Public research institutes are setting up benches where optical fibres, small cameras and samples are aligned by computer instead of by hand. They need a compact motorized stage that moves a load in three directions at right angles. They buy by joint tender, and each institute maintains its own benches. Any one axis must therefore be exchangeable on site with hand tools.

The stage makes small moves, then holds position for hours with power on, in a clean, dry room at 15 to 30 °C. Each axis must report both ends of its travel and a repeatable home position. It must also be movable by hand with the power off, and connect through one cable that unplugs. The motion controller is bought separately. This is a premium instrument: precision counts for more than price, but it has to win a tender.

The stage stands on an existing seat, 40 mm square and 5 mm above the bench. The seat is bored for four M4 screws from below, on a 32 mm square. Existing fixtures bolt to the upright moving face with four M3 screws on a 32 mm square.

| Need | Target or limit |
|---|---|
| Travel, each axis | 13 mm |
| Load on the moving face | 49 N, centre of mass up to 25 mm in front |
| Speed, each axis | 10 mm/s |
| Smallest move, without electronic subdivision | 2.5 µm at most |
| Return to a position from either side | within 5 µm |
| Squareness between axes | within 20 µm over the travel |
| Space swept, without cables | 165 × 190 mm, 240 mm above the seat |
| Mass | 1.8 kg at most |
| Supply | 24 V DC |
| Volume | 150 a year |

# The design

**What 49 N does at the bottom of the stack**

The upright axis must lift the payload. The two axes beneath it carry that payload out in front of them, and that load sizes the guides. With three 20 mm thick slides and an upright bracket, the payload's centre lies about 56 mm in front of the middle of the stack, or 62.5 mm at the end of travel. That gives 49 × 62.5 = 3.1 N·m. I size every guide for 5 N·m, which leaves room for the weight of the axes and a careless hand.

**One module, used three times**

Three axes built for their own loads would save a few grams on top. One common module gives 450 a year of nearly every piece and one set of spares for the tender, so I take that. Each is a 40 × 40 mm slide, 20 mm thick, with its motor in line behind. It is about 140 mm long, which the 165 mm limit allows. Folding the motor alongside would shorten it, but needs a belt or gears between motor and screw, and their stretch or play spoils the return to position.

X and the other two carry their sensors on opposite sides. The base, table, housing and motor mount have holes on both sides, so only the sensor cover comes in two hands.

**A fine step without dividing it**

A 1 mm lead and a 0.72° five-phase stepper give 1 mm / 500 = 2 µm a full step. A 1.8° motor gives 5 µm, and a 0.9° motor lands on the limit. A 2 mm lead doubles the step to 4 µm.

The 6 mm ground ball screw has a preloaded nut, and its fixed end runs in a preloaded pair of 4 × 11 × 4 angular contact bearings. Neither leaves play on reversal.

Lifting about 50 N takes 50 × 1 / (2π × 0.9) = 9 N·mm. The motor holds 48 N·mm, which is 2π × 48 × 0.9 / 1 = 270 N of thrust. I count on half of that when running. Top speed is 600 rpm.

**How far the motor may hang**

The screw runs 11 mm above the base's underside, level with the guide balls, so its thrust does not tip the table. A 28 mm motor on that axis hangs 14 − 11 = 3 mm below the base, and the seat gives 5. A 42 mm motor would hang 10 mm and hit the bench.

**Rolling grooves inside 20 mm**

Bought guide rails are the alternative, but each adds a screwed joint that must be set parallel. I grind the grooves straight into base and table. Each of the two rows, 25.2 mm apart, has eight 3 mm balls in a bought acetal strip. The grooves are gothic arches of 1.56 mm radius, touching at 45°, so each row takes load up and down, and the two together take it from either side.

In pitch, an end ball takes 5000 × 14.7 / 1482 = 50 N, where 1482 mm² is the sum of the squared ball distances. I estimate 1.9 GPa at its flank, against 4.2 GPa for a dent. That calls for hard steel: 100Cr6 at 58 HRC for both pieces.

**Lining up screw and nut**

A flanged round nut does not fit the 14 mm channel between the rails. I order a square nut, 13 × 11.5 × 24 mm, drawn up by four M2 screws against a ground seat under the table.

The screw's height and side position then depend on several pieces. The bearing housing therefore floats 0.15 mm each way on two pins. It is tightened last, with the nut wound toward it. A disc coupling, rated 0.25 N·m, takes up the error between screw and motor.

**Ends, home and a hand on the knob**

A flag on the table passes three light sensors: two limits, which trip 0.2 mm beyond the travel, and a home sensor. A slotted disc on the motor shaft gives one pulse a turn, which fixes home within the turn that the home sensor picks out.

Hard stops act on the nut itself, 1.5 mm beyond the travel, so the motor's thrust there does not shear its small screws. The motor's rear shaft carries a knob, one millimetre a turn.

**Standing the third axis up**

Z stands on a steel L-bracket with its motor upward. With the motor down, the drive would reach 118.5 mm below the slide's centre and run into Y's module unless the slide were raised by more than 60 mm.

The upright is 6 mm thick. At 8 mm, thickened rearward, its face would come within 0.25 mm of the foot screws' heads. Thickened forward, it would push the payload out.

That thickness calls for steel. Under full load the upright bends by 49 × 48 × 31 / (210,000 × 720) = 0.48 mrad, or 6 µm over the travel. Aluminium would save 0.12 kg but bend 19 µm, nearly all of the 20 allowed between Z and Y. Light loads bend it in proportion less.

Two 3 mm dowels, 19 mm apart, set the direction at each joint of the stack: Y on X, the bracket on Y, and Z on the bracket. The bracket's own right angle squares Z to Y. The dowels' 0.02 mm play allows 0.02 / 19 × 13 mm = 14 µm at a joint. That leaves 6 µm for the holes' direction against the grooves, whose tolerance must be set before release.

**Making 450 modules a year**

That number does not repay casting tools. Base and table are milled soft, hardened, ground and nickel plated; the grooves are ground last, to bare steel. Housing, mount and bracket are milled from C45 and nickel plated. Small round pieces are turned. The rail and holder are milled aluminium. Covers, flags and discs are laser-cut stainless sheet, folded where needed, with plain square bends.

**One cable an axis**

Each module has one pigtail with a twelve-pin plug for motor, sensors and frame. A tie on the housing's side takes its pull. The pigtail belongs to the module's base, so no lead crosses its own slide. The lower axes still carry the upper pigtails along, and these need slack.

**Building up and taking apart**

1. Bolt the base down (X's comes last, from below), roll the table on with its ball strips, and close the groove ends with screw heads.
2. Build the screw, bearings and housing aside, then fit and align them.
3. Add coupling, mount and motor, then sensors, leads and covers.
4. Dowel the next base on top, Z's by way of the bracket, and repeat.

To take off Y or Z, first remove what it carries. Wind its table 7.5 mm each way; each end bares two mounting screws, half a turn short of the stop. X, cleared likewise, comes off by its four M4 screws from below.

**Check against the brief**

| Need | Verdict |
|---|---|
| Travel 13 mm | Met: ±6.5 mm, limits at ±6.7, stops at ±8 |
| Load 49 N at 25 mm | Met for guides and drive by calculation: 3.1 N·m against 5, and 50 N against 270 held |
| Speed 10 mm/s | To be tested: needs 9 N·mm at 600 rpm |
| Smallest move | Met: 2 µm against 2.5 |
| Return within 5 µm | To be tested, also warm from holding current |
| Holding for hours, 15 to 30 °C | Force met: 270 N against 50; drift as the motor and the room warm the screw to be worked out and measured |
| Squareness 20 µm | To be tested; Z to Y at full load, where the bracket's bend takes 6 µm |
| Space | Met: about 146 × 161 mm against 165 × 190, and 214.5 mm above the seat against 240 |
| Mass | To be weighed: 1.77 kg by estimate, and about 0.02 kg for the leads, close to the 1.8 allowed; the housings must be lightened if it is over, or to make room for Z's brake |
| Seat and fixtures | Met for the holes: 32 mm squares, M4 below, M3 on the face; fixture height is open, see below |
| Supply 24 V | Met for the sensors, which take 5 to 24 V; for the motor, part of the speed test |
| Exchange, hand movement, signals, one cable | Met: four mounting screws, a knob, two limits and home, and one plug an axis; how closely home repeats is to be tested |
| Price | Not costed; must be before the tender |

Between Z and Y, the bracket's bend leaves 20 − 6 = 14 µm for its foot and right angle, joints and guides. Before release Z must be measured square to Y under 49 N, hung 25 mm in front.

Four weak spots stay open:

- There is no brake, so a loaded Z may sink without power and must be lowered first. A power cut gives no time for that: Z needs a brake that can be released by hand, which isn't in the model yet.
- The stops are rigid. About 0.1 N·m on the knob there makes 565 N, past the screw's 550 N. The knob must be changed for one that slips below that torque.
- The guide ends are greased but not sealed. The institutes have yet to say whether their rooms allow open grease.
- Z's motor and coupling cover stand 5 mm proud of the payload face, from 59 mm above the slide's centre upward. With Z at its upper stop, 8 mm up, a fixture may therefore rise only 51 mm above the table's centre. I must ask how tall the existing ones are.

design.py (build123d, millimetres) builds the pieces and their assembly, and ends with product, the parts list, where each made piece names the folder of its shop programs. Its other words: bodies: what moves as one, the first standing still; joins: how the copies of a body hold; joints: a tree, each at 0 in the pose drawn; couples: gears, screws, belts and cables; cables: drawn only; order: each copy with the way it comes from, and how far; show: about six seconds of the product at work; stands: false if it is held, hung or bolted down; mounted: what a wall, door or bench holds; carries: the load of its use; yearly: how many are made in a year; spec: the ratings, loads, sizes and flows of such a product; drives: what moves each axis; tools: tool points with their payload. Part 1 of 2:

FILE: design.py
"""Motorized XYZ precision stage: three ball-guided 40 mm modules, each with a five-phase stepper and a ball screw."""
import math

from build123d import *


# A module's pieces share one datum: the middle of the base's underside; x is the travel, the motor lies toward -x.

# Threads and edges
PITCH = {1.6: 0.35, 2: 0.4, 2.5: 0.45, 3: 0.5, 4: 0.7}
FINE_PITCH = 0.5  # M4 of the locknut
CLEAR = {1.6: 1.8, 2: 2.2, 2.5: 2.9, 3: 3.5}
CAP_HEAD = {1.6: (3, 1.5), 2: (3.8, 1.5), 2.5: (4.5, 2), 3: (5.5, 2.5)}  # ISO 4762: head, key
EDGE = 0.3
MOUTH = 0.15  # chamfer of a tapped hole
REAM_STOCK, REAM_ROOM = 0.2, 0.6
ROOT_R = 0.5  # inside corners of hardened pieces
SHEET = 0.8
FOIL = 0.5
PCB = 1.2

# Slide
SIZE = 40
HALF = SIZE / 2
HEIGHT = 20
TRAVEL = 6.5  # each way
LIMIT_MARGIN = 0.2  # from the end of travel to the limit sensor
OVERRUN = 1.5  # from the end of travel to the hard stop
AXIS_Z = 11
GRID = 32  # hole square of base and table
FLANGE_Z = 7
SKIRT_Z = 7.5
RAIL_Z = 14
CEILING_Z = 16
CHANNEL_W = 14
CHANNEL_Z = 4
SEAT_D = 6  # counterbore of an M3 cap screw
SEAT_Z = 4
UNDER_THREAD = 4  # each mounting hole passes an M3 from above and takes an M4 from below
GRID_DEEP = 5
TAP_DEEP = 4  # blind M2 threads
BASE_SIDE_X, BASE_SIDE_Z = 11.5, 3.4
TABLE_SIDE_X, TABLE_SIDE_Z = 6.5, 16.6
DOWEL_D, DOWEL_OFF, DOWEL_PITCH = 3, 2, 19  # two dowels square each axis to the one beneath
DOWEL_PLAY = 0.02  # E7, in the piece that comes off them
PIN_D, PIN_L = 2, 6

# Ball guide
BALL_D = 3  # the grade is picked to the measured grooves, for 2 to 3 microns of preload
BALLS, BALL_PITCH = 8, 4.2  # a row
ROW_Y = 12.6
GUIDE_GAP = 1.3
ARCH_R, CONTACT_ANGLE = 1.56, 45  # gothic arch: two flanks of 0.52 ball diameters
ARCH_BACK = (ARCH_R - BALL_D / 2) * math.cos(math.radians(CONTACT_ANGLE))  # from the ball's centre to a flank's
ARCH_RISE = (ARCH_R - BALL_D / 2) * math.sin(math.radians(CONTACT_ANGLE))
GUTTER_W, GUTTER_REACH = 0.6, 1.7  # holds grease and frees the wheel's tip
RAMP_D, RAMP_L = 3.3, 2  # ground lead-in at each end of a groove, beyond the balls' working run
RAIL_Y = ROW_Y - GUIDE_GAP / 2
SKIRT_Y = ROW_Y + GUIDE_GAP / 2
BASE_END_Y, TABLE_END_Y = ROW_Y - 3.3, ROW_Y + 3.6  # screws whose heads close the grooves
CAGE_H, CAGE_T, CAGE_POCKET, CAGE_LIP_D, CAGE_LIP_T = 7, 1, 3.1, 2.8, 1.6

# Ball screw 6 x 1, its square nut and the stops
SCREW_D, LEAD = 6, 1
SCREW_TIP_X = 19.5
SCREW_KEY = 2.5  # hexagon socket that holds the shaft against the locknut
JOURNAL_D, DRIVE_D = 4, 3
THREAD_X, DRIVE_X, DRIVE_END_X = -42, -47.3, -54
NUT_W, NUT_Z, NUT_BORE = 13, 4.5, 6.4
NUT_L = SIZE - 2 * (TRAVEL + OVERRUN)  # toward the motor it stops on the housing's foot
CIRCUIT_L, RETURN_H = 10, 5  # the balls run between the tapped holes and return through a plate in the nut's side
BLOCK_PITCH_X, BLOCK_PITCH_Y = 15, 8
BLOCK_SEAT_D, BLOCK_SEAT_DEEP = 4.5, 2.2
BLOCK_TAP_DEEP = 2.8
STOP_X, STOP_SEAT_D, STOP_SEAT_Z = 2, 4.6, 3.2  # away from the motor the nut stops on a screw head in the channel's floor
STOP_SLOT_W, STOP_SLOT_Z = 5.2, 6

# Bearing housing
HOUSING_W, HOUSING_H = 38, 19
HOUSING_FRONT_X, HOUSING_WALL_X, HOUSING_REAR_X = -29, -42, -57.5
FOOT_Z = 6.8
SOLE_Z = 0.2  # clear of the seat that the base is bolted to
FLOAT = 0.15  # each way on its guide pins: the housing settles on the screw before it is tightened
DECK_Z = HOUSING_H - SHEET  # the coupling cover lies on it
RELIEF_Z = 0.8
WELL_W, WELL_Z, WELL_R = 26, 3.5, 3.5  # room of the coupling
BEARING_D, BEARING_W = 11, 4
SHOULDER_X, SHOULDER_D = -30.5, 9
FOOT_SCREW_Y, FOOT_SCREW_Z, FOOT_HOLE_D, FOOT_SEAT_X, FOOT_SEAT_D = 10.5, 4.4, 3.4, -32, 6
FOOT_PIN_Y, FOOT_PIN_Z, PIN_HOLE_DEEP = 4.5, 2, 3.5
SIDE_HOLE_X, SIDE_HOLE_Z = -45, 10
COVER_SCREW_X, COVER_SCREW_Y = -50.5, 16.5
RETAINER_D, RETAINER_FLATS, RETAINER_T, RETAINER_SPIGOT, RETAINER_PITCH = 21, 13, 1.8, 4.1, 16  # the spigot bears before the flange, on the narrowest pair too
COLLAR_D, COLLAR_L = 6, 4.5
LOCKNUT_D, LOCKNUT_FLATS, LOCKNUT_L = 8, 7, 4
SLIP = 0.04  # off the shaft of a slip fit
PAIR_X = SHOULDER_X - 2 * BEARING_W

# Motor mount
MOTOR_X = -75
MOUNT_T = 3
MOUNT_W = 28.8  # its sides hold the slit board clear of the motor
EAR_X = -61.5
ARM_IN_Y, ARM_Z = 11.5, 3
EAR_SCREW_Y, EAR_SEAT_X, EAR_SEAT_D, EAR_MOUTH = 16, -59.5, 6.5, 4
EAR_PIN_Z, MOTOR_WAY_D = 4.5, 5
MOUNT_R = 1.5
SLIT_X = -68.5  # plane of the slit disc
WINDOW_L, WINDOW_H = 7, 4.5
ARM_HOLE_X, ARM_HOLE_PITCH = -70, 11

# Motor: NEMA 11 face
MOTOR_S, MOTOR_CORNER = 28, 1
MOTOR_PITCH, PILOT_D, PILOT_H = 23, 22, 1.5
FRONT_CAP, STACK, REAR_CAP = 5.5, 17, 6.5
MOTOR_L = FRONT_CAP + STACK + REAR_CAP
STACK_D, LOBE_W = 27.8, 4.8
LUG_L, LUG_GAP = 1.5, 10  # the corners of each cap reach over the stack
STATOR_BORE, YOKE_D, POLES, POLE_W, ROTOR_TEETH = 17, 25, 10, 2.4, 50
MOTOR_BEARING_D, MOTOR_BEARING_W, END_TURNS = 13, 4, 1.5
SHAFT_D, SHAFT_FRONT, SHAFT_REAR, SHAFT_FLAT = 5, 15, 11, 2
TIE_SEAT_D, TIE_SEAT_DEEP, TIE_SCREW_L = 4.4, 1.8, 23.5
LEAD_OUT, MOTOR_SOCKET_L = MOTOR_L - 2.5, 4.2  # the socket, behind the flange
MOTOR_SOCKET_PITCH = 1.5  # Molex Pico-SPOX
LABEL_D, LABEL_BORE, LABEL_T = 27, 12, 0.2
KNOB_D, KNOB_T, KNOB_HUB_D, KNOB_L, KNOB_SCREW_Z = 19, 6, 12, 13.5, 3.5
KNOB_X = MOTOR_X - MOTOR_L - 1
KNOB_EDGE = 0.6

# Coupling and slit disc
COUPLING_D, COUPLING_L, COUPLING_HUB, COUPLING_X = 13, 19, 6.5, -66.5
CLAMP_OFF, CLAMP_IN, CLAMP_SEAT = 4.2, 2.5, 1.8  # clamp screws
DISC_D, DISC_BORE, SLIT_W, SLIT_DEEP = 21.4, 7.2, 1, 3
HUB_D, HUB_L, HUB_SPIGOT_D, HUB_SPIGOT_L = 10, 4.2, 7, 1
HUB_X = SLIT_X - FOIL / 2 - HUB_L

# Coupling cover
HOOD_W, HOOD_Z, HOOD_X = 18.5, 25, -59.5
COVER_GAP = 0.2
LEDGE, LEDGE_R = 0.8, 3  # the hood rests on the flange

# Limit sensors
SENSOR_Y = 24.4
BOARD_Z, BOARD_W, BOARD_SCREW_X = 8, 8.2, 16
SENSOR_REAR_X = -29
BLADE_L, BLADE_Z = 7.6, 11.2
TRIP = BLADE_L / 2 + LIMIT_MARGIN
SENSOR_XS = (-TRIP - TRAVEL, -TRIP, TRIP + TRAVEL)  # limit, origin, limit
FORK_L, FORK_W, FORK_H, FORK_GAP, FORK_FLOOR = 4.5, 2.6, 4.5, 2, 1.1  # Sharp GP1S097HCZ0F
FLAG_L, FLAG_TOP_Z, FLAG_LEG_Z, FLAG_RELIEF = 39, 19.6, 14.2, 1
FLAG_SLOT = 3.6  # the limits are set by sliding the flag
GUARD_Y, GUARD_TOP_Z, GUARD_LOW_Z, GUARD_LIP_Y = 29.5, 19.4, 0.2, 25.6
RAIL_L, RAIL_LOW_Z, RAIL_WEB, RAIL_BOSS_X, RAIL_SHELF_Z, RAIL_PAD_X = 37, 1.5, 2.7, 9.2, 5.5, 13.8
RAIL_RELIEF = 0.5  # off the table's skirt
GUARD_SCREW_X, GUARD_SCREW_Z = 6.5, 4.6
LIMIT_SOCKET_L, SLIT_SOCKET_L, SOCKET_H, SOCKET_PITCH = 5.5, 4.2, 3.5, 1.25  # Molex PicoBlade
TAG_D, TAG_T, TAG_L, TAG_W, TAG_EYE = 4.2, 0.3, 9, 2.2, 1  # solder tag M2 of the frame wire

# Slit sensor
SLIT_BOARD_X0, SLIT_BOARD_X1, SLIT_BOARD_W, SLIT_SOCKET_OFF = -81, -64.5, 22, 5.5
HOLDER_L, HOLDER_W, HOLDER_T, HOLDER_GAP, HOLDER_GAP_DEEP = 24, 6, 4, 6, 1.4
HOLDER_SEAT_D, HOLDER_SEAT_DEEP = 4.2, 2.2
CAP_L, CAP_W, CAP_SCREW_PITCH = 21, 5.8, 19
FORK_LIFT = 1.6  # spacer that brings the whole beam inside the disc's rim

# Bracket
BRACKET_FRONT_Y, BRACKET_T, BRACKET_FOOT, BRACKET_H, BRACKET_R = -11, 6, 5, 76, 1.5
BRACKET_SEAT_Z = 2
BRACKET_SLIDE_Z = BRACKET_H - HALF

# Cable and plug
CABLE_D, MOTOR_LEADS_D, LIMIT_LEADS_D, SLIT_LEADS_D, FRAME_LEAD_D = 6.5, 2.4, 1.8, 1.2, 0.9
SADDLE_L, SADDLE_W, SADDLE_H, SADDLE_EAR = 11.5, 7, 4.6, 1.5
TIE_OFF, TIE_W, TIE_T, TIE_Z = 5.5, 2.5, 0.9, 2
SLEEVE_T, SLEEVE_W, SLEEVE_NOSE, SLEEVE_LEAN = 0.3, CABLE_D + MOTOR_LEADS_D, 1.3, 3.5
SLEEVE_X, BREAKOUT_X, SLEEVE_BEND_X, SLEEVE_END_X = -38.5, -45, -54, -78  # the jacket ends at the breakout, past the tie
CABLE_Y = HOUSING_W / 2 + SADDLE_H + SLEEVE_T + CABLE_D / 2
PLUG_D, PLUG_L, BOOT_D, BOOT_L, BOOT_TAIL_D = 14.5, 12, 13, 24, 8.5  # Hirose HR10A size 10

LIFT = MOTOR_S / 2 - AXIS_Z  # the motor hangs this far below the base, which is bolted to a raised seat

UP = (Align.CENTER, Align.CENTER, Align.MIN)
DOWN = (Align.CENTER, Align.CENTER, Align.MAX)
BOTH = (-1, 1)


def facing_x(way, x, y=0, z=AXIS_Z):
    """A place whose z points along +x or -x."""
    return Plane((x, y, z), x_dir=(0, way, 0), z_dir=(way, 0, 0)).location


def facing_y(way, x, y, z):
    """A place on the +y or -y side whose z points outward."""
    return Plane((x, way * y, z), x_dir=(1, 0, 0), z_dir=(0, way, 0)).location


def from_below(points):
    return [Location((x, y, 0), (180, 0, 0)) for x, y in points]


def corners(a, b):
    return [(i * a / 2, j * b / 2) for i in BOTH for j in BOTH]


def span(u0, u1, v0, v1, radius=0, mode=Mode.ADD):
    """A rectangle of the open sketch, by its edges."""
    with Locations(((u0 + u1) / 2, (v0 + v1) / 2)):
        if radius:
            RectangleRounded(abs(u1 - u0), abs(v1 - v0), radius, mode=mode)
        else:
            Rectangle(abs(u1 - u0), abs(v1 - v0), mode=mode)


def bore(d, depth, mouth=0):
    """A hole down from each open location, with a lead-in."""
    Cylinder(d / 2, depth, align=DOWN, mode=Mode.SUBTRACT)
    if mouth:
        Cone(d / 2, d / 2 + mouth, mouth, align=DOWN, mode=Mode.SUBTRACT)


def pilot_depth(d, depth):
    return depth + 1.6 * PITCH[d]


def tapped(d, depth, blind=True):
    bore(d, depth, MOUTH)
    if blind:
        bore(d - PITCH[d], pilot_depth(d, depth))


def folded(plane, line, t):
    """The section of a sheet along a centre line with square bends of inside radius t."""
    points = [Vector(p) for p in line]
    ways = [(b - a).normalized() for a, b in zip(points, points[1:])]
    lefts = [Vector(-w.Y, w.X) * t / 2 for w in ways]
    shifts = [lefts[0], *(a + b for a, b in zip(lefts, lefts[1:])), lefts[-1]]
    with BuildSketch(plane) as section:
        with BuildLine():
            Polyline(*[p - s for p, s in zip(points, shifts)], *[p + s for p, s in zip(points, shifts)][::-1], close=True)
        make_face()
        for p, a, b in zip(points[1:], ways, ways[1:]):
            for corner, radius in ((p + (b - a) * t / 2, t), (p - (b - a) * t / 2, 2 * t)):
                fillet(section.vertices().sort_by_distance(corner)[0], radius)
    return section.sketch


def reamed(d, depth):
    """A blind pin hole; the drill goes on past the reamer."""
    bore(d, depth, EDGE)
    bore(d - REAM_STOCK, depth + REAM_ROOM)


def grooves(way):
    """Cuts both raceways; way is -1 where they point inward (base), 1 outward (table)."""
    for j in BOTH:
        with BuildSketch(Plane.YZ, mode=Mode.PRIVATE) as section:
            for k, mode in zip(BOTH, (Mode.ADD, Mode.INTERSECT)):
                with Locations((j * (ROW_Y - way * ARCH_BACK), AXIS_Z + k * ARCH_RISE)):
                    Circle(ARCH_R, mode=mode)
            span(j * ROW_Y, j * (ROW_Y + way * GUTTER_REACH), AXIS_Z - GUTTER_W / 2, AXIS_Z + GUTTER_W / 2)
        extrude(section.sketch, amount=HALF, both=True, mode=Mode.SUBTRACT)
    with Locations(*[facing_x(i, i * HALF, j * ROW_Y) for i in BOTH for j in BOTH]):
        Cone(BALL_D - RAMP_D / 2, RAMP_D / 2, 2 * RAMP_L, align=DOWN, mode=Mode.SUBTRACT)


# Hole patterns
BASE_HOLES = corners(GRID, GRID)
TABLE_THROUGH = [(i * GRID / 2, 0) for i in BOTH]  # beyond the nut's ends; a screw of GRID_DEEP stays 1 off the ball screw
TABLE_BLIND = BASE_HOLES + [(0, j * GRID / 2) for j in BOTH]
BLOCK_HOLES = corners(BLOCK_PITCH_X, BLOCK_PITCH_Y)
TABLE_DOWELS = [(DOWEL_OFF, j * DOWEL_PITCH / 2) for j in BOTH]
BASE_DOWELS = [(y, x) for x, y in TABLE_DOWELS]
FOOT_DOWELS = [(y, -x) for x, y in TABLE_DOWELS]
MOTOR_HOLES = corners(MOTOR_PITCH, MOTOR_PITCH)
FOOT_HOLES = [(i * GRID / 2, y) for i in BOTH for y in (0, GRID / 2)]
BALL_XS = [(k - (BALLS - 1) / 2) * BALL_PITCH for k in range(BALLS)]
STOP_SLOT_X = STOP_X - CAP_HEAD[2.5][0] / 2 - TRAVEL - OVERRUN
BASE_ENDS = [facing_x(i, i * HALF, j * BASE_END_Y) for i in BOTH for j in BOTH]
TABLE_ENDS = [facing_x(i, i * HALF, j * TABLE_END_Y) for i in BOTH for j in BOTH]


# ---------------------------------------------------------------- made pieces

def make_base():
    with BuildPart() as base:
        with BuildSketch(Plane.YZ) as section:
            span(-HALF, HALF, 0, FLANGE_Z)
            span(-RAIL_Y, RAIL_Y, 0, RAIL_Z)
            fillet([v for v in section.vertices() if abs(v.Y - FLANGE_Z) < 0.01 and abs(v.X) < HALF - 1], ROOT_R)
            span(-CHANNEL_W / 2, CHANNEL_W / 2, CHANNEL_Z, HEIGHT, ROOT_R, Mode.SUBTRACT)
        extrude(amount=HALF, both=True)
        chamfer(base.edges().group_by(Axis.Z)[0], EDGE)
        grooves(-1)
        with Locations(*[(x, y, FLANGE_Z) for x, y in BASE_HOLES]):
            bore(SEAT_D, FLANGE_Z - SEAT_Z)
        with Locations((STOP_X, 0, CHANNEL_Z)):
            bore(STOP_SEAT_D, CHANNEL_Z - STOP_SEAT_Z)
        with Locations(*from_below(BASE_HOLES)):
            tapped(UNDER_THREAD, SEAT_Z, blind=False)
        with Locations(*from_below([(STOP_X, 0)])):
            tapped(2.5, STOP_SEAT_Z, blind=False)
        with Locations(*from_below(BASE_DOWELS)):
            bore(DOWEL_D + DOWEL_PLAY, CHANNEL_Z, EDGE)
        with Locations(*BASE_ENDS, *[facing_y(j, i * BASE_SIDE_X, HALF, BASE_SIDE_Z) for i in BOTH for j in BOTH]):
            tapped(2, TAP_DEEP)
        with Locations(*[facing_x(-1, -HALF, j * FOOT_SCREW_Y, FOOT_SCREW_Z) for j in BOTH]):
            tapped(3, GRID_DEEP)
        with Locations(*[facing_x(-1, -HALF, j * FOOT_PIN_Y, FOOT_PIN_Z) for j in BOTH]):
            bore(PIN_D + 2 * FLOAT, PIN_HOLE_DEEP, EDGE)
    return base.part


def make_table():
    with BuildPart() as table:
        with BuildSketch(Plane.YZ):
            span(-HALF, HALF, SKIRT_Z, HEIGHT)
            span(-SKIRT_Y, SKIRT_Y, 0, CEILING_Z, ROOT_R, Mode.SUBTRACT)
        extrude(amount=HALF, both=True)
        chamfer(table.edges().group_by(Axis.Z)[-1], EDGE)
        grooves(1)
        with Locations(*[(x, y, HEIGHT) for x, y in TABLE_BLIND]):
            tapped(3, GRID_DEEP)
        with Locations(*[(x, y, HEIGHT) for x, y in TABLE_THROUGH]):
            tapped(3, HEIGHT - CEILING_Z, blind=False)
        with Locations(*[(x, y, HEIGHT) for x, y in BLOCK_HOLES]):
            bore(CLEAR[2], HEIGHT - CEILING_Z)
            bore(BLOCK_SEAT_D, BLOCK_SEAT_DEEP)
        with Locations(*[(x, y, HEIGHT) for x, y in TABLE_DOWELS]):
            bore(DOWEL_D, PIN_L / 2, MOUTH)  # H7
        with Locations(*TABLE_ENDS):
            tapped(2.5, TAP_DEEP)
        with Locations(*[facing_y(j, i * TABLE_SIDE_X, HALF, TABLE_SIDE_Z) for i in BOTH for j in BOTH]):
            tapped(2, TAP_DEEP)
    return table.part


def make_bearing_housing():
    with BuildPart() as housing:
        with BuildSketch(Plane.XZ):
            span(HOUSING_FRONT_X, -HALF, SOLE_Z, FOOT_Z)
            span(HOUSING_WALL_X, HOUSING_FRONT_X, SOLE_Z, HOUSING_H)
            span(HOUSING_REAR_X, HOUSING_WALL_X, RELIEF_Z, DECK_Z)
        extrude(amount=HOUSING_W / 2, both=True)
        with BuildSketch(Plane.YZ.offset(HOUSING_REAR_X)):
            span(-WELL_W / 2, WELL_W / 2, WELL_Z, 2 * HOUSING_H, WELL_R)
        extrude(amount=HOUSING_WALL_X - HOUSING_REAR_X, mode=Mode.SUBTRACT)
        with Locations(facing_x(-1, HOUSING_WALL_X)):
            bore(BEARING_D, SHOULDER_X - HOUSING_WALL_X, EDGE)  # H7
            bore(SHOULDER_D, HOUSING_FRONT_X - HOUSING_WALL_X)
            with GridLocations(RETAINER_PITCH, 0, 2, 1):
                tapped(2.5, GRID_DEEP)
        with Locations(*[facing_x(-1, HOUSING_REAR_X, j * FOOT_SCREW_Y, FOOT_SCREW_Z) for j in BOTH]):
            bore(FOOT_SEAT_D, FOOT_SEAT_X - HOUSING_REAR_X)
            bore(FOOT_HOLE_D, -HALF - HOUSING_REAR_X)
        with Locations(*[facing_x(-1, HOUSING_REAR_X, j * EAR_SCREW_Y) for j in BOTH]):
            tapped(3, GRID_DEEP)
        with Locations(*[facing_x(-1, HOUSING_REAR_X, j * EAR_SCREW_Y, EAR_PIN_Z) for j in BOTH]):
            bore(PIN_D, PIN_HOLE_DEEP, EDGE)
        with Locations(*[facing_x(1, -HALF, j * FOOT_PIN_Y, FOOT_PIN_Z) for j in BOTH]):
            reamed(PIN_D, PIN_L / 2)
        with Locations(*[(COVER_SCREW_X, j * COVER_SCREW_Y, DECK_Z) for j in BOTH]):
            tapped(2, TAP_DEEP)
        with Locations(*[facing_y(j, SIDE_HOLE_X, HOUSING_W / 2, SIDE_HOLE_Z) for j in BOTH]):
            tapped(3, (HOUSING_W - WELL_W) / 2, blind=False)
    return housing.part


def make_bearing_retainer():
    with BuildPart() as retainer:
        with BuildSketch():
            Circle(RETAINER_D / 2)
            Rectangle(RETAINER_D, RETAINER_FLATS, mode=Mode.INTERSECT)
            with GridLocations(RETAINER_PITCH, 0, 2, 1):
                Circle(CLEAR[2.5] / 2, mode=Mode.SUBTRACT)
        extrude(amount=RETAINER_T)
        Cylinder(BEARING_D / 2 - SLIP, RETAINER_T + RETAINER_SPIGOT, align=UP)
        chamfer(retainer.edges().group_by(Axis.Z)[-1], EDGE)
        Hole(SHOULDER_D / 2)
    return retainer.part


def make_collar():
    with BuildPart() as collar:
        Cylinder(COLLAR_D / 2, COLLAR_L, align=UP)
        with Locations((0, 0, COLLAR_L)):
            bore(JOURNAL_D + 0.1, COLLAR_L, MOUTH)
    return collar.part


def make_locknut():
    with BuildPart() as nut:
        Cylinder(LOCKNUT_D / 2, LOCKNUT_L, align=UP)
        chamfer(nut.edges().group_by(Axis.Z)[-1], EDGE)
        Box(LOCKNUT_D, LOCKNUT_FLATS, LOCKNUT_L, align=UP, mode=Mode.INTERSECT)
        with Locations((0, 0, LOCKNUT_L)):
            tapped(JOURNAL_D, LOCKNUT_L, blind=False)
        with Locations(facing_x(1, LOCKNUT_D / 2, 0, LOCKNUT_L / 2)):
            bore(2, LOCKNUT_D / 2)
    return nut.part


def make_motor_mount():
    with BuildPart() as mount:
        with BuildSketch(Plane(facing_x(1, MOTOR_X))):
            RectangleRounded(MOUNT_W, MOTOR_S, MOTOR_CORNER)
            with Locations(*MOTOR_HOLES):
                Circle(CLEAR[2.5] / 2, mode=Mode.SUBTRACT)
        extrude(amount=MOUNT_T)
        with BuildSketch(Plane.YZ.offset(MOTOR_X + MOUNT_T)):
            span(-HOOD_W / 2 - LEDGE_R, HOOD_W / 2 + LEDGE_R, HOOD_Z - SHEET, SIZE, LEDGE_R)
        extrude(amount=-LEDGE, mode=Mode.SUBTRACT)
        with BuildSketch(Plane.YZ.offset(MOTOR_X)):  # arms
            for j in BOTH:
                span(j * ARM_IN_Y, j * MOUNT_W / 2, ARM_Z, DECK_Z)
        extrude(amount=EAR_X - MOTOR_X)
        with BuildSketch(Plane.YZ.offset(EAR_X)):  # ears and the bridge between them
            span(-HOUSING_W / 2, HOUSING_W / 2, RELIEF_Z, DECK_Z)
            span(-ARM_IN_Y, ARM_IN_Y, WELL_Z, HOOD_Z, WELL_R, Mode.SUBTRACT)
            with Locations(*[(j * MOTOR_PITCH / 2, AXIS_Z - MOTOR_PITCH / 2) for j in BOTH]):  # ways for the lower motor screws
                Circle(MOTOR_WAY_D / 2, mode=Mode.SUBTRACT)
        extrude(amount=HOUSING_REAR_X - EAR_X)
        with BuildSketch(Plane.YZ.offset(MOTOR_X)):  # ways for the ear screws
            for j in BOTH:
                with Locations((j * EAR_SCREW_Y, AXIS_Z)):
                    Circle(EAR_SEAT_D / 2)
                    span(0, j * EAR_SEAT_D, -EAR_MOUTH / 2, EAR_MOUTH / 2)
        extrude(amount=EAR_SEAT_X - MOTOR_X, mode=Mode.SUBTRACT)
        with BuildSketch(Plane.XZ):  # windows of the slit sensor
            with Locations((SLIT_X, AXIS_Z)):
                RectangleRounded(WINDOW_L, WINDOW_H, MOUNT_R)
        extrude(amount=HALF, both=True, mode=Mode.SUBTRACT)
        with Locations(facing_x(-1, MOTOR_X)):
            bore(PILOT_D, MOUNT_T, EDGE)  # H7 for the NEMA 11 pilot
        with Locations(*[facing_x(1, HOUSING_REAR_X, j * EAR_SCREW_Y) for j in BOTH]):
            bore(CLEAR[3], HOUSING_REAR_X - EAR_X)
        with Locations(*[facing_x(1, HOUSING_REAR_X, j * EAR_SCREW_Y, EAR_PIN_Z) for j in BOTH]):
            bore(PIN_D, HOUSING_REAR_X - EAR_X, EDGE)
        with Locations(*[facing_y(j, ARM_HOLE_X, MOUNT_W / 2, AXIS_Z + k * ARM_HOLE_PITCH / 2) for j in BOTH for k in BOTH]):
            tapped(2, MOUNT_W / 2 - ARM_IN_Y, blind=False)
    return mount.part


def make_slit_disc():
    with BuildPart() as disc:
        with BuildSketch():
            Circle(DISC_D / 2)
            Circle(DISC_BORE / 2, mode=Mode.SUBTRACT)
            span(DISC_D / 2 - SLIT_DEEP, DISC_D, -SLIT_W / 2, SLIT_W / 2, mode=Mode.SUBTRACT)
        extrude(amount=FOIL)
    return disc.part


def make_disc_hub():
    with BuildPart() as hub:
        Cylinder(HUB_D / 2, HUB_L, align=UP)
        Cylinder(HUB_SPIGOT_D / 2, HUB_L + HUB_SPIGOT_L, align=UP)
        chamfer(hub.edges().group_by(Axis.Z)[-1], EDGE)
        with Locations((0, 0, HUB_L + HUB_SPIGOT_L)):
            bore(SHAFT_D, HUB_L + HUB_SPIGOT_L, EDGE)
        with Locations(facing_y(1, 0, HUB_D / 2, HUB_L / 2)):
            bore(2, HUB_D / 2)
    return hub.part


def make_knob():
    with BuildPart() as knob:
        with Locations((0, 0, KNOB_L)):
            Cylinder(KNOB_D / 2, KNOB_T, align=DOWN)  # knurled
        chamfer(knob.edges().filter_by(GeomType.CIRCLE), KNOB_EDGE)
        Cylinder(KNOB_HUB_D / 2, KNOB_L, align=UP)
        chamfer(knob.edges().group_by(Axis.Z)[0], EDGE)
        with Locations(Rot(180, 0, 0)):
            bore(SHAFT_D, KNOB_L, EDGE)
        with PolarLocations(0, 2, angular_range=180):
            with Locations(facing_y(1, 0, KNOB_HUB_D / 2, KNOB_SCREW_Z)):
                bore(3, KNOB_HUB_D / 2)
    return knob.part


COVER_FRONT_X = HOUSING_WALL_X - COVER_GAP
COVER_LINE = [(COVER_FRONT_X, DECK_Z + SHEET / 2), (HOOD_X, DECK_Z + SHEET / 2), (HOOD_X, HOOD_Z - SHEET / 2),
              (MOTOR_X + MOUNT_T - LEDGE + COVER_GAP, HOOD_Z - SHEET / 2)]
SUNK_HEAD, SUNK_RIM = 3.2, 3  # JCIS 10-70: the cone and the head that is cut from it


def make_coupling_cover():
    with BuildPart() as cover:
        extrude(folded(Plane.XZ, COVER_LINE, SHEET), amount=HOOD_W / 2, both=True)
        with BuildSketch(Plane.XY.offset(DECK_Z)):
            span(HOUSING_REAR_X, COVER_FRONT_X, -HOUSING_W / 2, HOUSING_W / 2, ROOT_R)
        extrude(amount=SHEET)
        with Locations(*[(COVER_SCREW_X, j * COVER_SCREW_Y, HOUSING_H) for j in BOTH]):
            bore(CLEAR[2], SHEET, (SUNK_HEAD - CLEAR[2]) / 2)
    return cover.part


def make_sensor_rail():
    with BuildPart() as rail:
        with BuildSketch(Plane.XZ.offset(-HALF)):
            span(-RAIL_L / 2, RAIL_L / 2, RAIL_LOW_Z, BOARD_Z)
            span(-RAIL_PAD_X, RAIL_PAD_X, BOARD_Z - MOUNT_R, HEIGHT, MOUNT_R, Mode.SUBTRACT)  # room for the board's leads
        extrude(amount=HALF + SHEET - GUARD_Y)
        chamfer(rail.edges().group_by(Axis.Y)[-1].sort_by(Axis.Z)[0], EDGE)
        with BuildSketch(Plane.XZ.offset(-HALF - RAIL_WEB)):
            for i in BOTH:
                span(i * RAIL_BOSS_X, i * RAIL_L, -BOARD_Z, RAIL_SHELF_Z, MOUNT_R)
        extrude(amount=-HALF, mode=Mode.SUBTRACT)
        with BuildSketch(Plane.YZ):
            span(HALF, HALF + RAIL_RELIEF, FLANGE_Z, BOARD_Z)
        extrude(amount=HALF, both=True, mode=Mode.SUBTRACT)
        with Locations(*[facing_y(1, i * BASE_SIDE_X, HALF + RAIL_WEB, BASE_SIDE_Z) for i in BOTH]):
            bore(CLEAR[2], RAIL_WEB)
        with Locations(*[facing_y(1, i * GUARD_SCREW_X, GUARD_Y - SHEET, GUARD_SCREW_Z) for i in BOTH]):
            tapped(2, TAP_DEEP)
        with Locations(*[(i * BOARD_SCREW_X, SENSOR_Y, BOARD_Z) for i in BOTH]):
            tapped(2, BOARD_Z - RAIL_SHELF_Z, blind=False)
    return rail.part


FLAG_LINE = [(HALF + FOIL / 2, FLAG_LEG_Z), (HALF + FOIL / 2, FLAG_TOP_Z - FOIL / 2), (SENSOR_Y, FLAG_TOP_Z - FOIL / 2), (SENSOR_Y, BLADE_Z)]


def make_sensor_flag():
    with BuildPart() as flag:
        extrude(folded(Plane.YZ, FLAG_LINE[:3], FOIL), amount=FLAG_L / 2, both=True)
        with BuildSketch():  # reliefs beside the blade
            span(-BLADE_L / 2 - FLAG_RELIEF, BLADE_L / 2 + FLAG_RELIEF, SENSOR_Y - FLAG_RELIEF, GUARD_Y)
        extrude(amount=HEIGHT, mode=Mode.SUBTRACT)
        extrude(folded(Plane.YZ, FLAG_LINE, FOIL), amount=BLADE_L / 2, both=True)
        with BuildSketch(Plane.XZ.offset(-HALF)):
            with Locations(*[(i * TABLE_SIDE_X, TABLE_SIDE_Z) for i in BOTH]):
                SlotOverall(FLAG_SLOT, CLEAR[2])
        extrude(amount=-FOIL, mode=Mode.SUBTRACT)
    return flag.part


GUARD_LINE = [(HALF + 2 * COVER_GAP, GUARD_LOW_Z + SHEET / 2), (GUARD_Y - SHEET / 2, GUARD_LOW_Z + SHEET / 2),
              (GUARD_Y - SHEET / 2, GUARD_TOP_Z - SHEET / 2), (GUARD_LIP_Y, GUARD_TOP_Z - SHEET / 2)]


def make_sensor_cover_right():
    with BuildPart() as cover:
        extrude(folded(Plane.YZ.offset(SENSOR_REAR_X), GUARD_LINE, SHEET), amount=HALF - SENSOR_REAR_X, dir=(1, 0, 0))
        with Locations(*[facing_y(1, i * GUARD_SCREW_X, GUARD_Y, GUARD_SCREW_Z) for i in BOTH]):
            bore(CLEAR[2], SHEET)
    return cover.part


def make_sensor_cover_left():
    right = make_sensor_cover_right()
    with BuildPart() as cover:
        add(right)
        mirror(about=Plane.XZ, mode=Mode.REPLACE)
    return cover.part


def make_limit_board():
    with BuildPart() as board:
        with BuildSketch():
            span(SENSOR_REAR_X, HALF, -BOARD_W / 2, BOARD_W / 2)
            with GridLocations(2 * BOARD_SCREW_X, 0, 2, 1):
                Circle(CLEAR[2] / 2, mode=Mode.SUBTRACT)
        extrude(amount=PCB)
    return board.part


def make_slit_board():
    with BuildPart() as board:
        with BuildSketch():
            span(SLIT_BOARD_X0 - ARM_HOLE_X, SLIT_BOARD_X1 - ARM_HOLE_X, -SLIT_BOARD_W / 2, SLIT_BOARD_W / 2)
            with GridLocations(0, ARM_HOLE_PITCH, 1, 2):
                Circle(CLEAR[2] / 2, mode=Mode.SUBTRACT)
        extrude(amount=PCB)
    return board.part


def make_slit_holder():
    with BuildPart() as holder:
        Box(HOLDER_W, HOLDER_L, HOLDER_T, align=UP)
        Box(HOLDER_W, HOLDER_GAP, HOLDER_GAP_DEEP, align=UP, mode=Mode.SUBTRACT)  # bridges the sensor's leads
        with Locations(*[(0, j * ARM_HOLE_PITCH / 2, HOLDER_T) for j in BOTH]):
            bore(CLEAR[2], HOLDER_T)
            bore(HOLDER_SEAT_D, HOLDER_SEAT_DEEP)
        with Locations(*[(0, j * CAP_SCREW_PITCH / 2, HOLDER_T) for j in BOTH]):
            tapped(2, HOLDER_T, blind=False)
    return holder.part


CAP_LINE = [(j * (MOTOR_S - SHEET) / 2, z) for j, z in ((-1, SHEET - CAP_W), (-1, SHEET / 2), (1, SHEET / 2), (1, SHEET - CAP_W))]


def make_slit_cover():
    with BuildPart() as cover:
        extrude(folded(Plane.YZ, CAP_LINE, SHEET), amount=CAP_L / 2, both=True)
        with Locations(*[(0, j * CAP_SCREW_PITCH / 2, SHEET) for j in BOTH]):
            bore(CLEAR[2], SHEET)
    return cover.part


def make_bracket():
    with BuildPart() as bracket:
        with BuildSketch(Plane.YZ) as section:
            span(BRACKET_FRONT_Y, HALF, 0, BRACKET_FOOT)
            span(BRACKET_FRONT_Y, BRACKET_FRONT_Y + BRACKET_T, 0, BRACKET_H)
            fillet(section.vertices().sort_by_distance((BRACKET_FRONT_Y + BRACKET_T, BRACKET_FOOT, 0))[0], BRACKET_R)
        extrude(amount=HALF, both=True)
        chamfer(bracket.edges().group_by(Axis.Y)[0], EDGE)
        with Locations(*[(x, y, BRACKET_FOOT) for x, y in FOOT_HOLES]):
            bore(CLEAR[3], BRACKET_FOOT)
            bore(SEAT_D, BRACKET_FOOT - BRACKET_SEAT_Z)
        with Locations(*[facing_y(-1, x, -BRACKET_FRONT_Y, BRACKET_SLIDE_Z + z) for x, z in BASE_HOLES]):
            tapped(3, BRACKET_T, blind=False)
        with Locations(*[facing_y(-1, y, -BRACKET_FRONT_Y, BRACKET_SLIDE_Z - x) for x, y in BASE_DOWELS]):
            reamed(DOWEL_D, PIN_L / 2)
        with Locations(*from_below(FOOT_DOWELS)):
            reamed(DOWEL_D + DOWEL_PLAY, PIN_HOLE_DEEP)
    return bracket.part


# ---------------------------------------------------------------- bought units

def cap_lugs(z):
    with BuildSketch(Plane.XY.offset(z)) as lugs:
        RectangleRounded(MOTOR_S, MOTOR_S, MOTOR_CORNER)
        Circle(STACK_D / 2, mode=Mode.SUBTRACT)
        with PolarLocations(0, 2, angular_range=180):
            Rectangle(MOTOR_S, LUG_GAP, mode=Mode.SUBTRACT)
    return lugs.sketch


def make_motor_front_cap():
    with BuildPart() as cap:
        with BuildSketch():
            RectangleRounded(MOTOR_S, MOTOR_S, MOTOR_CORNER)
        extrude(amount=-FRONT_CAP)
        extrude(cap_lugs(-FRONT_CAP), amount=-LUG_L)
        with Locations(*MOTOR_HOLES):
            bore(2.5, FRONT_CAP + LUG_L)
        Cylinder((PILOT_D - SLIP) / 2, PILOT_H, align=UP)
        chamfer(cap.edges().group_by(Axis.Z)[-1], EDGE)
        with Locations(Location((0, 0, -FRONT_CAP), (180, 0, 0))):
            bore(YOKE_D, END_TURNS + EDGE)
            bore(MOTOR_BEARING_D, MOTOR_BEARING_W + 1)
        Hole(SHAFT_D / 2 + 1)
    return cap.part


def make_motor_rear_cap():
    with BuildPart() as cap:
        with BuildSketch(Plane.XY.offset(-MOTOR_L)):
            RectangleRounded(MOTOR_S, MOTOR_S, MOTOR_CORNER)
        extrude(amount=REAR_CAP)
        extrude(cap_lugs(REAR_CAP - MOTOR_L), amount=LUG_L)
        with Locations(*[Location((x, y, -MOTOR_L), (180, 0, 0)) for x, y in MOTOR_HOLES]):
            bore(2.6, REAR_CAP + LUG_L)
            bore(TIE_SEAT_D, TIE_SEAT_DEEP)
        with Locations((0, 0, REAR_CAP - MOTOR_L)):
            bore(YOKE_D, END_TURNS + 2)
            bore(MOTOR_BEARING_D, MOTOR_BEARING_W + 1)
            bore(SHAFT_D + 2, REAR_CAP)
        with Locations(facing_x(1, MOTOR_S / 2, 0, -LEAD_OUT)):  # seat of the socket
            Box(socket_width(5, MOTOR_SOCKET_PITCH), SOCKET_H, MOTOR_SOCKET_L, align=DOWN, mode=Mode.SUBTRACT)
    return cap.part


def make_motor_stator():
    with BuildPart() as stator:
        with BuildSketch(Plane.XY.offset(-FRONT_CAP)):
            Circle(STACK_D / 2)
            Circle(YOKE_D / 2, mode=Mode.SUBTRACT)
            with PolarLocations((STATOR_BORE + YOKE_D) / 4, POLES):
                Rectangle((YOKE_D - STATOR_BORE) / 2 + 1, POLE_W)
            with PolarLocations(STATOR_BORE / 2, POLES):
                Rectangle(1.2, POLE_W + 2)
            Circle(STATOR_BORE / 2, mode=Mode.SUBTRACT)
        extrude(amount=-STACK)
        with BuildSketch(Plane.XY.offset(-FRONT_CAP - LUG_L)):  # lobes, between the caps' corners
            for angle in (45, -45):
                SlotCenterToCenter(MOTOR_PITCH * math.sqrt(2), LOBE_W, rotation=angle)
            Circle((YOKE_D + STACK_D) / 4, mode=Mode.SUBTRACT)
            with Locations(*MOTOR_HOLES):
                Circle(2.6 / 2, mode=Mode.SUBTRACT)
        extrude(amount=2 * LUG_L - STACK)
    return stator.part


def make_motor_winding():
    with BuildPart() as winding:
        with BuildSketch(*[Plane(Rot(0, 0, k * 360 / POLES) * facing_x(1, STATOR_BORE / 2 + 0.8, 0, -FRONT_CAP - STACK / 2)) for k in range(POLES)]):
            RectangleRounded(POLE_W + 2 * END_TURNS, STACK + 2 * END_TURNS, END_TURNS)
            Rectangle(POLE_W, STACK, mode=Mode.SUBTRACT)
        extrude(amount=2.6)
        with BuildSketch(Plane.XY.offset(EDGE - FRONT_CAP - STACK - END_TURNS)):  # lead ring that joins the coils in a pentagon
            Circle(YOKE_D / 2 - EDGE)
            Circle(STATOR_BORE / 2, mode=Mode.SUBTRACT)
        extrude(amount=-1)
    return winding.part


def make_motor_rotor():
    with BuildPart() as rotor:
        with Locations((0, 0, SHAFT_FRONT)):
            Cylinder((SHAFT_D - SLIP / 2) / 2, SHAFT_FRONT + MOTOR_L + SHAFT_REAR, align=DOWN)
        chamfer(rotor.edges().filter_by(GeomType.CIRCLE), EDGE)
        with Locations((0, SHAFT_FLAT + 1, PILOT_H)):
            Box(SHAFT_D, 2, HUB_L + 2, align=UP, mode=Mode.SUBTRACT)
        with PolarLocations(SHAFT_FLAT + 1, 2, angular_range=180):
            with Locations((0, 0, -MOTOR_L - 2)):
                Box(2, SHAFT_D, SHAFT_REAR, align=DOWN, mode=Mode.SUBTRACT)
        with Locations((0, 0, -FRONT_CAP - STACK / 2)):
            Cylinder(SHAFT_D / 2 + 0.7, STACK + 1.9)  # shoulders between the bearings
            Cylinder(STATOR_BORE / 2 - 1.5, 2)  # magnet
        for way in BOTH:  # two cores, half a tooth apart
            with BuildSketch(Plane.XY.offset(way - FRONT_CAP - STACK / 2)):
                Circle(STATOR_BORE / 2 - 0.1)
                with PolarLocations(STATOR_BORE / 2, ROTOR_TEETH, way * 90 / ROTOR_TEETH):
                    Rectangle(1.2, 0.55, mode=Mode.SUBTRACT)
            extrude(amount=way * (STACK / 2 - 1))
    return rotor.part


def make_motor_bearing():
    with BuildPart() as bearing:
        Cylinder(MOTOR_BEARING_D / 2, MOTOR_BEARING_W, align=UP)
        chamfer(bearing.edges().filter_by(GeomType.CIRCLE), MOUTH)
        Hole((SHAFT_D + SLIP) / 2)
        with BuildSketch(Plane.XY, Plane.XY.offset(MOTOR_BEARING_W - EDGE)):  # shields
            Circle(MOTOR_BEARING_D / 2 - 1)
            Circle(SHAFT_D / 2 + 1, mode=Mode.SUBTRACT)
        extrude(amount=EDGE, mode=Mode.SUBTRACT)
    return bearing.part


def make_motor_label():
    with BuildPart() as label:
        Cylinder(LABEL_D / 2, LABEL_T, align=DOWN)
        Hole(LABEL_BORE / 2)
    return label.part


def make_ball_screw():
    """Along z from the bearing shoulder; the ball thread stands at its major diameter."""
    with BuildPart() as screw:
        Cylinder(SCREW_D / 2, SCREW_TIP_X - SHOULDER_X, align=UP)
        Cylinder(JOURNAL_D / 2, SHOULDER_X - DRIVE_X, align=DOWN)
        chamfer(screw.edges().group_by(Axis.Z)[0] + screw.edges().group_by(Axis.Z)[-1], EDGE)
        Cylinder(DRIVE_D / 2, SHOULDER_X - DRIVE_END_X, align=DOWN)
        chamfer(screw.edges().group_by(Axis.Z)[0], EDGE)
        with BuildSketch(Plane.XY.offset(SCREW_TIP_X - SHOULDER_X)):
            RegularPolygon(SCREW_KEY / 2, 6, major_radius=False)
        extrude(amount=-SCREW_KEY, mode=Mode.SUBTRACT)
    return screw.part


def make_ball_nut():
    """A square nut, its top ground parallel to the thread, that screws straight to the table."""
    with BuildPart() as nut:
        with BuildSketch(Plane.YZ):
            span(-NUT_W / 2, NUT_W / 2, NUT_Z, CEILING_Z)
        extrude(amount=NUT_L / 2, both=True)
        chamfer(nut.edges().group_by(Axis.X)[-1], EDGE)
        with Locations(*[facing_x(i, i * NUT_L / 2) for i in BOTH]):
            bore(SCREW_D + 0.1, NUT_L / 2)
            bore(NUT_BORE, (NUT_L - CIRCUIT_L) / 2)
        with BuildSketch(Plane.XY.offset(NUT_Z)):  # the stop screw's head runs in it
            with Locations((STOP_SLOT_X + NUT_L, 0)):
                SlotOverall(2 * NUT_L, STOP_SLOT_W)
        extrude(amount=STOP_SLOT_Z - NUT_Z, mode=Mode.SUBTRACT)
        with BuildSketch(Plane(facing_y(1, 0, NUT_W / 2, AXIS_Z))):  # return plate
            SlotOverall(CIRCUIT_L, RETURN_H)
        extrude(amount=-EDGE, mode=Mode.SUBTRACT)
        with Locations(*[(x, y, CEILING_Z) for x, y in BLOCK_HOLES]):
            tapped(2, BLOCK_TAP_DEEP)
    return nut.part


def make_ball_cage():
    """A flat strip with a rib along each face, whose lips keep the balls in their round pockets."""
    with BuildPart() as cage:
        with BuildSketch(Plane.YZ):
            Circle(CAGE_LIP_D / 2)
            Rectangle(CAGE_LIP_T, CAGE_H, mode=Mode.INTERSECT)
            Rectangle(CAGE_T, CAGE_H)
        extrude(amount=BALLS * BALL_PITCH / 2, both=True)
        with Locations(*[(x, 0, 0) for x in BALL_XS]):
            Sphere(CAGE_POCKET / 2, rotation=(90, 0, 0), mode=Mode.SUBTRACT)
    return cage.part


BEARING_PCD, BEARING_BALL = (BEARING_D + JOURNAL_D) / 2, 2


def make_bearing_outer_ring():
    with BuildPart() as ring:
        Cylinder(BEARING_D / 2, BEARING_W, align=UP)
        chamfer(ring.edges().filter_by(GeomType.CIRCLE), MOUTH)
        Hole(SHOULDER_D / 2)
        with Locations((0, 0, BEARING_W / 2)):
            with PolarLocations(BEARING_PCD / 2, 8, 22.5):
                Sphere(BEARING_BALL / 2, rotation=(0, 0, 90))
    return ring.part


def make_bearing_inner_ring():
    with BuildPart() as ring:
        Cylinder(COLLAR_D / 2 + 0.1, BEARING_W, align=UP)
        Hole(JOURNAL_D / 2)
        with Locations((0, 0, BEARING_W / 2)):
            Torus(BEARING_PCD / 2, BEARING_BALL / 2 + SLIP, mode=Mode.SUBTRACT)
    return ring.part


CLAMP_ZS = (CLAMP_IN, COUPLING_L - CLAMP_IN)


def make_coupling():
    """Two slit clamp hubs, two discs and a middle ring; the motor's end is at z = 0."""
    with BuildPart() as coupling:
        for z, length in ((0, COUPLING_HUB), (COUPLING_HUB + 0.5, 0.3), (COUPLING_HUB + 1.3, COUPLING_L / 2 - COUPLING_HUB - 1.3)):
            with Locations((0, 0, z)):
                Cylinder(COUPLING_D / 2, length, align=UP)
        for z, angle in ((COUPLING_HUB, 90), (COUPLING_HUB + 0.8, 0)):  # each disc is bolted crosswise to its neighbours
            with Locations((0, 0, z)):
                with PolarLocations(COUPLING_D / 2 - 1.8, 2, angle):
                    Cylinder(1.4, 0.5, align=UP)
        chamfer(coupling.edges().group_by(Axis.Z)[0], EDGE)
        Box(COUPLING_D, 0.6, COUPLING_HUB, align=(Align.MIN, Align.CENTER, Align.MIN), mode=Mode.SUBTRACT)
        with Locations(facing_y(1, CLAMP_OFF, COUPLING_D / 2, CLAMP_IN)):
            bore(3.3, COUPLING_D / 2 - CLAMP_SEAT)
            bore(CLEAR[1.6], COUPLING_D / 2)
            bore(1.6, COUPLING_D)
        mirror(about=Plane.XY.offset(COUPLING_L / 2))
        with Locations(Rot(180, 0, 0)):
            bore(SHAFT_D, COUPLING_L - COUPLING_HUB, EDGE)
        with Locations((0, 0, COUPLING_L)):
            bore(DRIVE_D, COUPLING_HUB, EDGE)
    return coupling.part


def make_photo_interrupter(lift=0):
    """The beam crosses the gap along x."""
    with BuildPart() as fork:
        with BuildSketch(Plane.XZ):
            span(-FORK_L / 2, FORK_L / 2, 0, lift + FORK_H)
            span(-FORK_GAP / 2, FORK_GAP / 2, lift + FORK_FLOOR, lift + FORK_H, mode=Mode.SUBTRACT)
        extrude(amount=FORK_W / 2, both=True)
    return fork.part


SOCKET_WALL, SOCKET_DEEP, PLUG_PROUD = 0.5, 3, 1.5


def socket_width(ways, pitch):
    return (ways - 1) * pitch + 3


def socket_mouth(ways, pitch, play):
    """The keyed opening of a board socket, seen along x."""
    half = (ways - 1) * pitch / 2 + 1 - play
    with BuildSketch(Plane.YZ) as mouth:
        span(-half, half, SOCKET_WALL + play, SOCKET_H - SOCKET_WALL - play)
        chamfer(mouth.vertices().group_by(Axis.Y)[-1], 0.6)
    return mouth.sketch


def make_socket(ways, length, pitch=SOCKET_PITCH):
    with BuildPart() as socket:
        Box(length, socket_width(ways, pitch), SOCKET_H, align=(Align.MIN, Align.CENTER, Align.MIN))
        extrude(socket_mouth(ways, pitch, 0), amount=SOCKET_DEEP, mode=Mode.SUBTRACT)
    return socket.part


def make_lead_plug(ways, pitch=SOCKET_PITCH):
    with BuildPart() as plug:
        extrude(socket_mouth(ways, pitch, -0.015), amount=SOCKET_DEEP)  # friction lock
        extrude(socket_mouth(ways, pitch, -EDGE), amount=-PLUG_PROUD)
        with Locations(facing_x(-1, -PLUG_PROUD, 0, SOCKET_H / 2)):
            with GridLocations(pitch, 0, ways, 1):
                bore(0.9, 1)
    return plug.part


def make_solder_tag():
    with BuildPart() as tag:
        with BuildSketch():
            Circle(TAG_D / 2)
            with Locations((TAG_L / 2, 0)):
                SlotOverall(TAG_L, TAG_W)
            Circle(CLEAR[2] / 2, mode=Mode.SUBTRACT)
            with Locations((TAG_L - TAG_W / 2, 0)):
                Circle(TAG_EYE / 2, mode=Mode.SUBTRACT)
        extrude(amount=TAG_T)
    return tag.part


def make_plug_shell():
    """Along z from the boot's tail."""
    with BuildPart() as shell:
        with Locations((0, 0, BOOT_L)):
            Cylinder(PLUG_D / 2 - 0.7, PLUG_L, align=UP)
        with Locations((0, 0, BOOT_L), (0, 0, BOOT_L + 4)):
            Cylinder(PLUG_D / 2, 3, align=UP)
        chamfer(shell.edges().group_by(Axis.Z)[0] + shell.edges().group_by(Axis.Z)[-1], ROOT_R)
        with Locations((0, 0, BOOT_L + PLUG_L)):
            bore(10.5, 7)
        with Locations((0, 0, BOOT_L + PLUG_L - 7)):
            for radius, count in ((3.3, 9), (1.2, 3)):
                with PolarLocations(radius, count):
                    Cylinder(0.35, 4.5, align=UP)
            with Locations((0, 5.2)):
                Box(1.2, 1, 6, align=UP)  # key
    return shell.part


def make_plug_boot():
    with BuildPart() as boot:
        with BuildSketch(Plane.XZ):
            Polygon((CABLE_D / 2, 0), (BOOT_TAIL_D / 2, 0), (BOOT_D / 2 - 0.8, BOOT_L / 2 - 2), (BOOT_D / 2, BOOT_L / 2 - 1),
                    (BOOT_D / 2, BOOT_L), (0, BOOT_L), (0, 1), (CABLE_D / 2, 1), align=None)
        revolve(axis=Axis.Z)
    return boot.part


def make_tie_saddle():
    """The screw stands at the origin; the cable lies along x."""
    with BuildPart() as saddle:
        with BuildSketch():
            span(SADDLE_W / 2 - SADDLE_L, SADDLE_W / 2, -SADDLE_W / 2, SADDLE_W / 2, 1)
        extrude(amount=SADDLE_H)
        with Locations((SADDLE_W / 2, 0, SADDLE_EAR)):
            Box(SADDLE_W + SEAT_D, SADDLE_W, SADDLE_H, align=UP, mode=Mode.SUBTRACT)
        with Locations((-TIE_OFF, 0, TIE_Z + TIE_T)):
            Box(TIE_W + EDGE, SADDLE_W, TIE_T + ROOT_R, align=DOWN, mode=Mode.SUBTRACT)
        Hole(3.2 / 2)
    return saddle.part

def make_cable_sleeve():
    """Shrunk over the jacket's end and the leads that lie back along it; the cable lies along x."""
    stations = ((SLEEVE_X, 0, SLEEVE_NOSE), (BREAKOUT_X, 0, 0), (SLEEVE_BEND_X, 0, 0), (SLEEVE_END_X, SLEEVE_LEAN, 0))
    with BuildPart() as sleeve:
        for wall, mode in ((SLEEVE_T, Mode.ADD), (0, Mode.SUBTRACT)):
            for x, out, shrunk in stations:
                with BuildSketch(Plane.YZ.offset(x)):
                    with Locations((0, out)):
                        SlotOverall(SLEEVE_W + 2 * (wall - shrunk), CABLE_D + 2 * (wall - shrunk))
            loft(ruled=True, mode=mode)
    return sleeve.part


def make_cable_tie():
    wide, high = SLEEVE_W + 2 * SLEEVE_T, CABLE_D + 2 * SLEEVE_T
    with BuildPart() as tie:
        with BuildSketch(Plane.YZ):
            for grow, mode in ((TIE_T, Mode.ADD), (0, Mode.SUBTRACT)):
                span(-SADDLE_W / 2 - grow, SADDLE_W / 2 + grow, TIE_Z + TIE_T - grow, SADDLE_H + high / 2, mode=mode)
                with Locations((0, SADDLE_H + high / 2)):
                    SlotOverall(wide + 2 * grow, high + 2 * grow, mode=mode)
        extrude(amount=TIE_W / 2, both=True)
        with Locations((0, wide / 2 + TIE_T + 0.8, SADDLE_H + 1)):
            Box(4.5, 3, 4.5)  # ratchet head
    return tie.part


# ---------------------------------------------------------------- standard parts

def shank(d, length):
    with BuildPart() as rod:
        Cylinder(d / 2, length, align=DOWN)
        chamfer(rod.edges().group_by(Axis.Z)[0], 0.12 * d)
    return rod.part


def cross_recess(d, top, depth):
    with Locations((0, 0, top)):
        with PolarLocations(0, 2, angular_range=180):
            Box(d, d / 4, depth, align=DOWN, mode=Mode.SUBTRACT)


def make_cap_screw(d, length):
    head, key = CAP_HEAD[d]
    with BuildPart() as screw:
        add(shank(d, length))
        Cylinder(head / 2, d, align=UP)
        chamfer(screw.edges().group_by(Axis.Z)[-1], d / 10)
        with BuildSketch(Plane.XY.offset(d)):
            RegularPolygon(key / 2, 6, major_radius=False)
        extrude(amount=-0.55 * d, mode=Mode.SUBTRACT)
    return screw.part


def make_pan_screw(d, length, head, high):
    with BuildPart() as screw:
        add(shank(d, length))
        Cylinder(head / 2, high, align=UP)
        fillet(screw.edges().group_by(Axis.Z)[-1], 0.6 * high)
        cross_recess(d, high, 0.6 * high)
    return screw.part


def make_sunk_screw(d, length):
    with BuildPart() as screw:
        add(shank(d, length))
        Cone(d / 2, SUNK_HEAD / 2, (SUNK_HEAD - d) / 2, align=DOWN)
        Cylinder(SUNK_RIM / 2, length, align=DOWN, mode=Mode.INTERSECT)
        cross_recess(0.8 * d, 0, 0.7)
    return screw.part


def make_set_screw(d, length, key):
    with BuildPart() as screw:
        add(shank(d, length))
        with BuildSketch():
            RegularPolygon(key / 2, 6, major_radius=False)
        extrude(amount=-1.2, mode=Mode.SUBTRACT)
    return screw.part


def make_spring_pin(d):  # ISO 8752
    with BuildPart() as pin:
        Cylinder(d / 2, PIN_L, align=UP)
        chamfer(pin.edges().filter_by(GeomType.CIRCLE), MOUTH)
        Hole(0.3 * d)
        Box(0.2, d, PIN_L, align=(Align.CENTER, Align.MIN, Align.MIN), mode=Mode.SUBTRACT)
    return pin.part


def make_dowel(d):  # ISO 2338, m6
    with BuildPart() as dowel:
        Cylinder(d / 2, PIN_L, align=UP)
        chamfer(dowel.edges().filter_by(GeomType.CIRCLE), d / 10)
    return dowel.part


def make_guide_ball():
    with BuildPart() as ball:
        Sphere(BALL_D / 2, rotation=(0, 90, 0))
    return ball.part


# ---------------------------------------------------------------- the three modules

AXES = ("x", "y", "z")
BRACKET_AT = Pos(0, 0, LIFT + 2 * HEIGHT)
MODULES = [Pos(0, 0, LIFT), Location((0, 0, LIFT + HEIGHT), (0, 0, -90)),
           BRACKET_AT * Plane((0, BRACKET_FRONT_Y, BRACKET_SLIDE_Z), x_dir=(0, 0, -1), z_dir=(0, -1, 0)).location]
DOWELLED = ((MODULES[1], BASE_DOWELS), (BRACKET_AT, FOOT_DOWELS), (MODULES[2], BASE_DOWELS))
HANDS = (1, -1, -1)  # the side of a module that carries its sensors and cable
# Each pigtail's free run after its sleeve, ending at the boot, and the way that its plug points
PIGTAILS = [[(-122, 43, 17), (-154, 52, 13.5)],
            [(-34, 130, 23), (-24, 162, 18)],
            [(-40.5, -21, 200), (-54, -21, 218.5), (-74, -21, 229.5)]]
PLUG_WAYS = [Vector(-20, 2, -3).normalized(), Vector(20, 20, -6).normalized(), Vector(-20, 4, 3).normalized()]
PLUGS = [Plane(run[-1], z_dir=way).location for run, way in zip(PIGTAILS, PLUG_WAYS)]


def each(*places):
    """These places in every module."""
    return [module * place for module in MODULES for place in places]


def handed(places):
    """The places that a function of the hand gives, in every module."""
    return [module * place for module, hand in zip(MODULES, HANDS) for place in places(hand)]


def swung(hand):
    return Rot(0, 0, 90 - 90 * hand)


def motor_at(hand):
    return facing_x(1, MOTOR_X) * swung(hand)


def motor_socket_at(hand):
    return motor_at(hand) * Location((MOTOR_S / 2, 0, -LEAD_OUT - SOCKET_H / 2), (0, 0, 180))


def slit_at(hand, out):
    return facing_y(hand, ARM_HOLE_X, MOUNT_W / 2 + out, AXIS_Z)


def slit_socket_at(hand):
    return slit_at(hand, PCB) * Pos(SLIT_BOARD_X0 - ARM_HOLE_X, SLIT_SOCKET_OFF, 0)


def board_at(hand, x=0, up=PCB):
    return Pos(x, hand * SENSOR_Y, BOARD_Z + up)


def saddle_at(hand):
    return facing_y(hand, SIDE_HOLE_X, HOUSING_W / 2, SIDE_HOLE_Z)


if __name__ == "__main__":
    base, table, cage, ball = make_base(), make_table(), make_ball_cage(), make_guide_ball()
    pin, guide_pin, dowel = make_spring_pin(PIN_D), make_dowel(PIN_D), make_dowel(DOWEL_D)
    screw, nut, housing = make_ball_screw(), make_ball_nut(), make_bearing_housing()
    outer, inner = make_bearing_outer_ring(), make_bearing_inner_ring()
    retainer, collar, locknut = make_bearing_retainer(), make_collar(), make_locknut()
    mount, coupling, disc, hub, knob = make_motor_mount(), make_coupling(), make_slit_disc(), make_disc_hub(), make_knob()
    front_cap, rear_cap, stator, winding = make_motor_front_cap(), make_motor_rear_cap(), make_motor_stator(), make_motor_winding()
    rotor, motor_bearing, label = make_motor_rotor(), make_motor_bearing(), make_motor_label()
    cover, rail, flag, cover_left = make_coupling_cover(), make_sensor_rail(), make_sensor_flag(), make_sensor_cover_left()
    limit_board, slit_board, holder, slit_cover = make_limit_board(), make_slit_board(), make_slit_holder(), make_slit_cover()
    fork, slit_fork, tag = make_photo_interrupter(), make_photo_interrupter(FORK_LIFT), make_solder_tag()
    socket5, socket3, plug5, plug3 = make_socket(5, LIMIT_SOCKET_L), make_socket(3, SLIT_SOCKET_L), make_lead_plug(5), make_lead_plug(3)
    shell, boot, saddle, tie = make_plug_shell(), make_plug_boot(), make_tie_saddle(), make_cable_tie()
    sleeve, motor_socket, motor_plug = make_cable_sleeve(), make_socket(5, MOTOR_SOCKET_L, MOTOR_SOCKET_PITCH), make_lead_plug(5, MOTOR_SOCKET_PITCH)
    caps = {size: make_cap_screw(*size) for size in ((1.6, 5), (2, 3), (2, 4), (2, 5), (2, 6), (2.5, 3), (2.5, 6), (3, 6), (3, 8), (3, 10), (3, 16))}
    pan, truss, sunk = make_pan_screw(2, 4, 4, 1.6), make_pan_screw(2, 3, 4.5, 1.2), make_sunk_screw(2, 4)
    slim, tie_screw = make_pan_screw(2.5, 3, 5, 0.6), make_pan_screw(2.5, TIE_SCREW_L, 4.2, 1.7)
    knob_screw, hub_screw, lock_screw = make_set_screw(3, 4, 1.5), make_set_screw(2, 3, 0.9), make_set_screw(2, 2, 0.9)
    retainer_x = PAIR_X - RETAINER_SPIGOT - RETAINER_T

    assembly = Compound(children=[
        *[p * base for p in MODULES],  # Base
        *[p * table for p in MODULES],  # Table
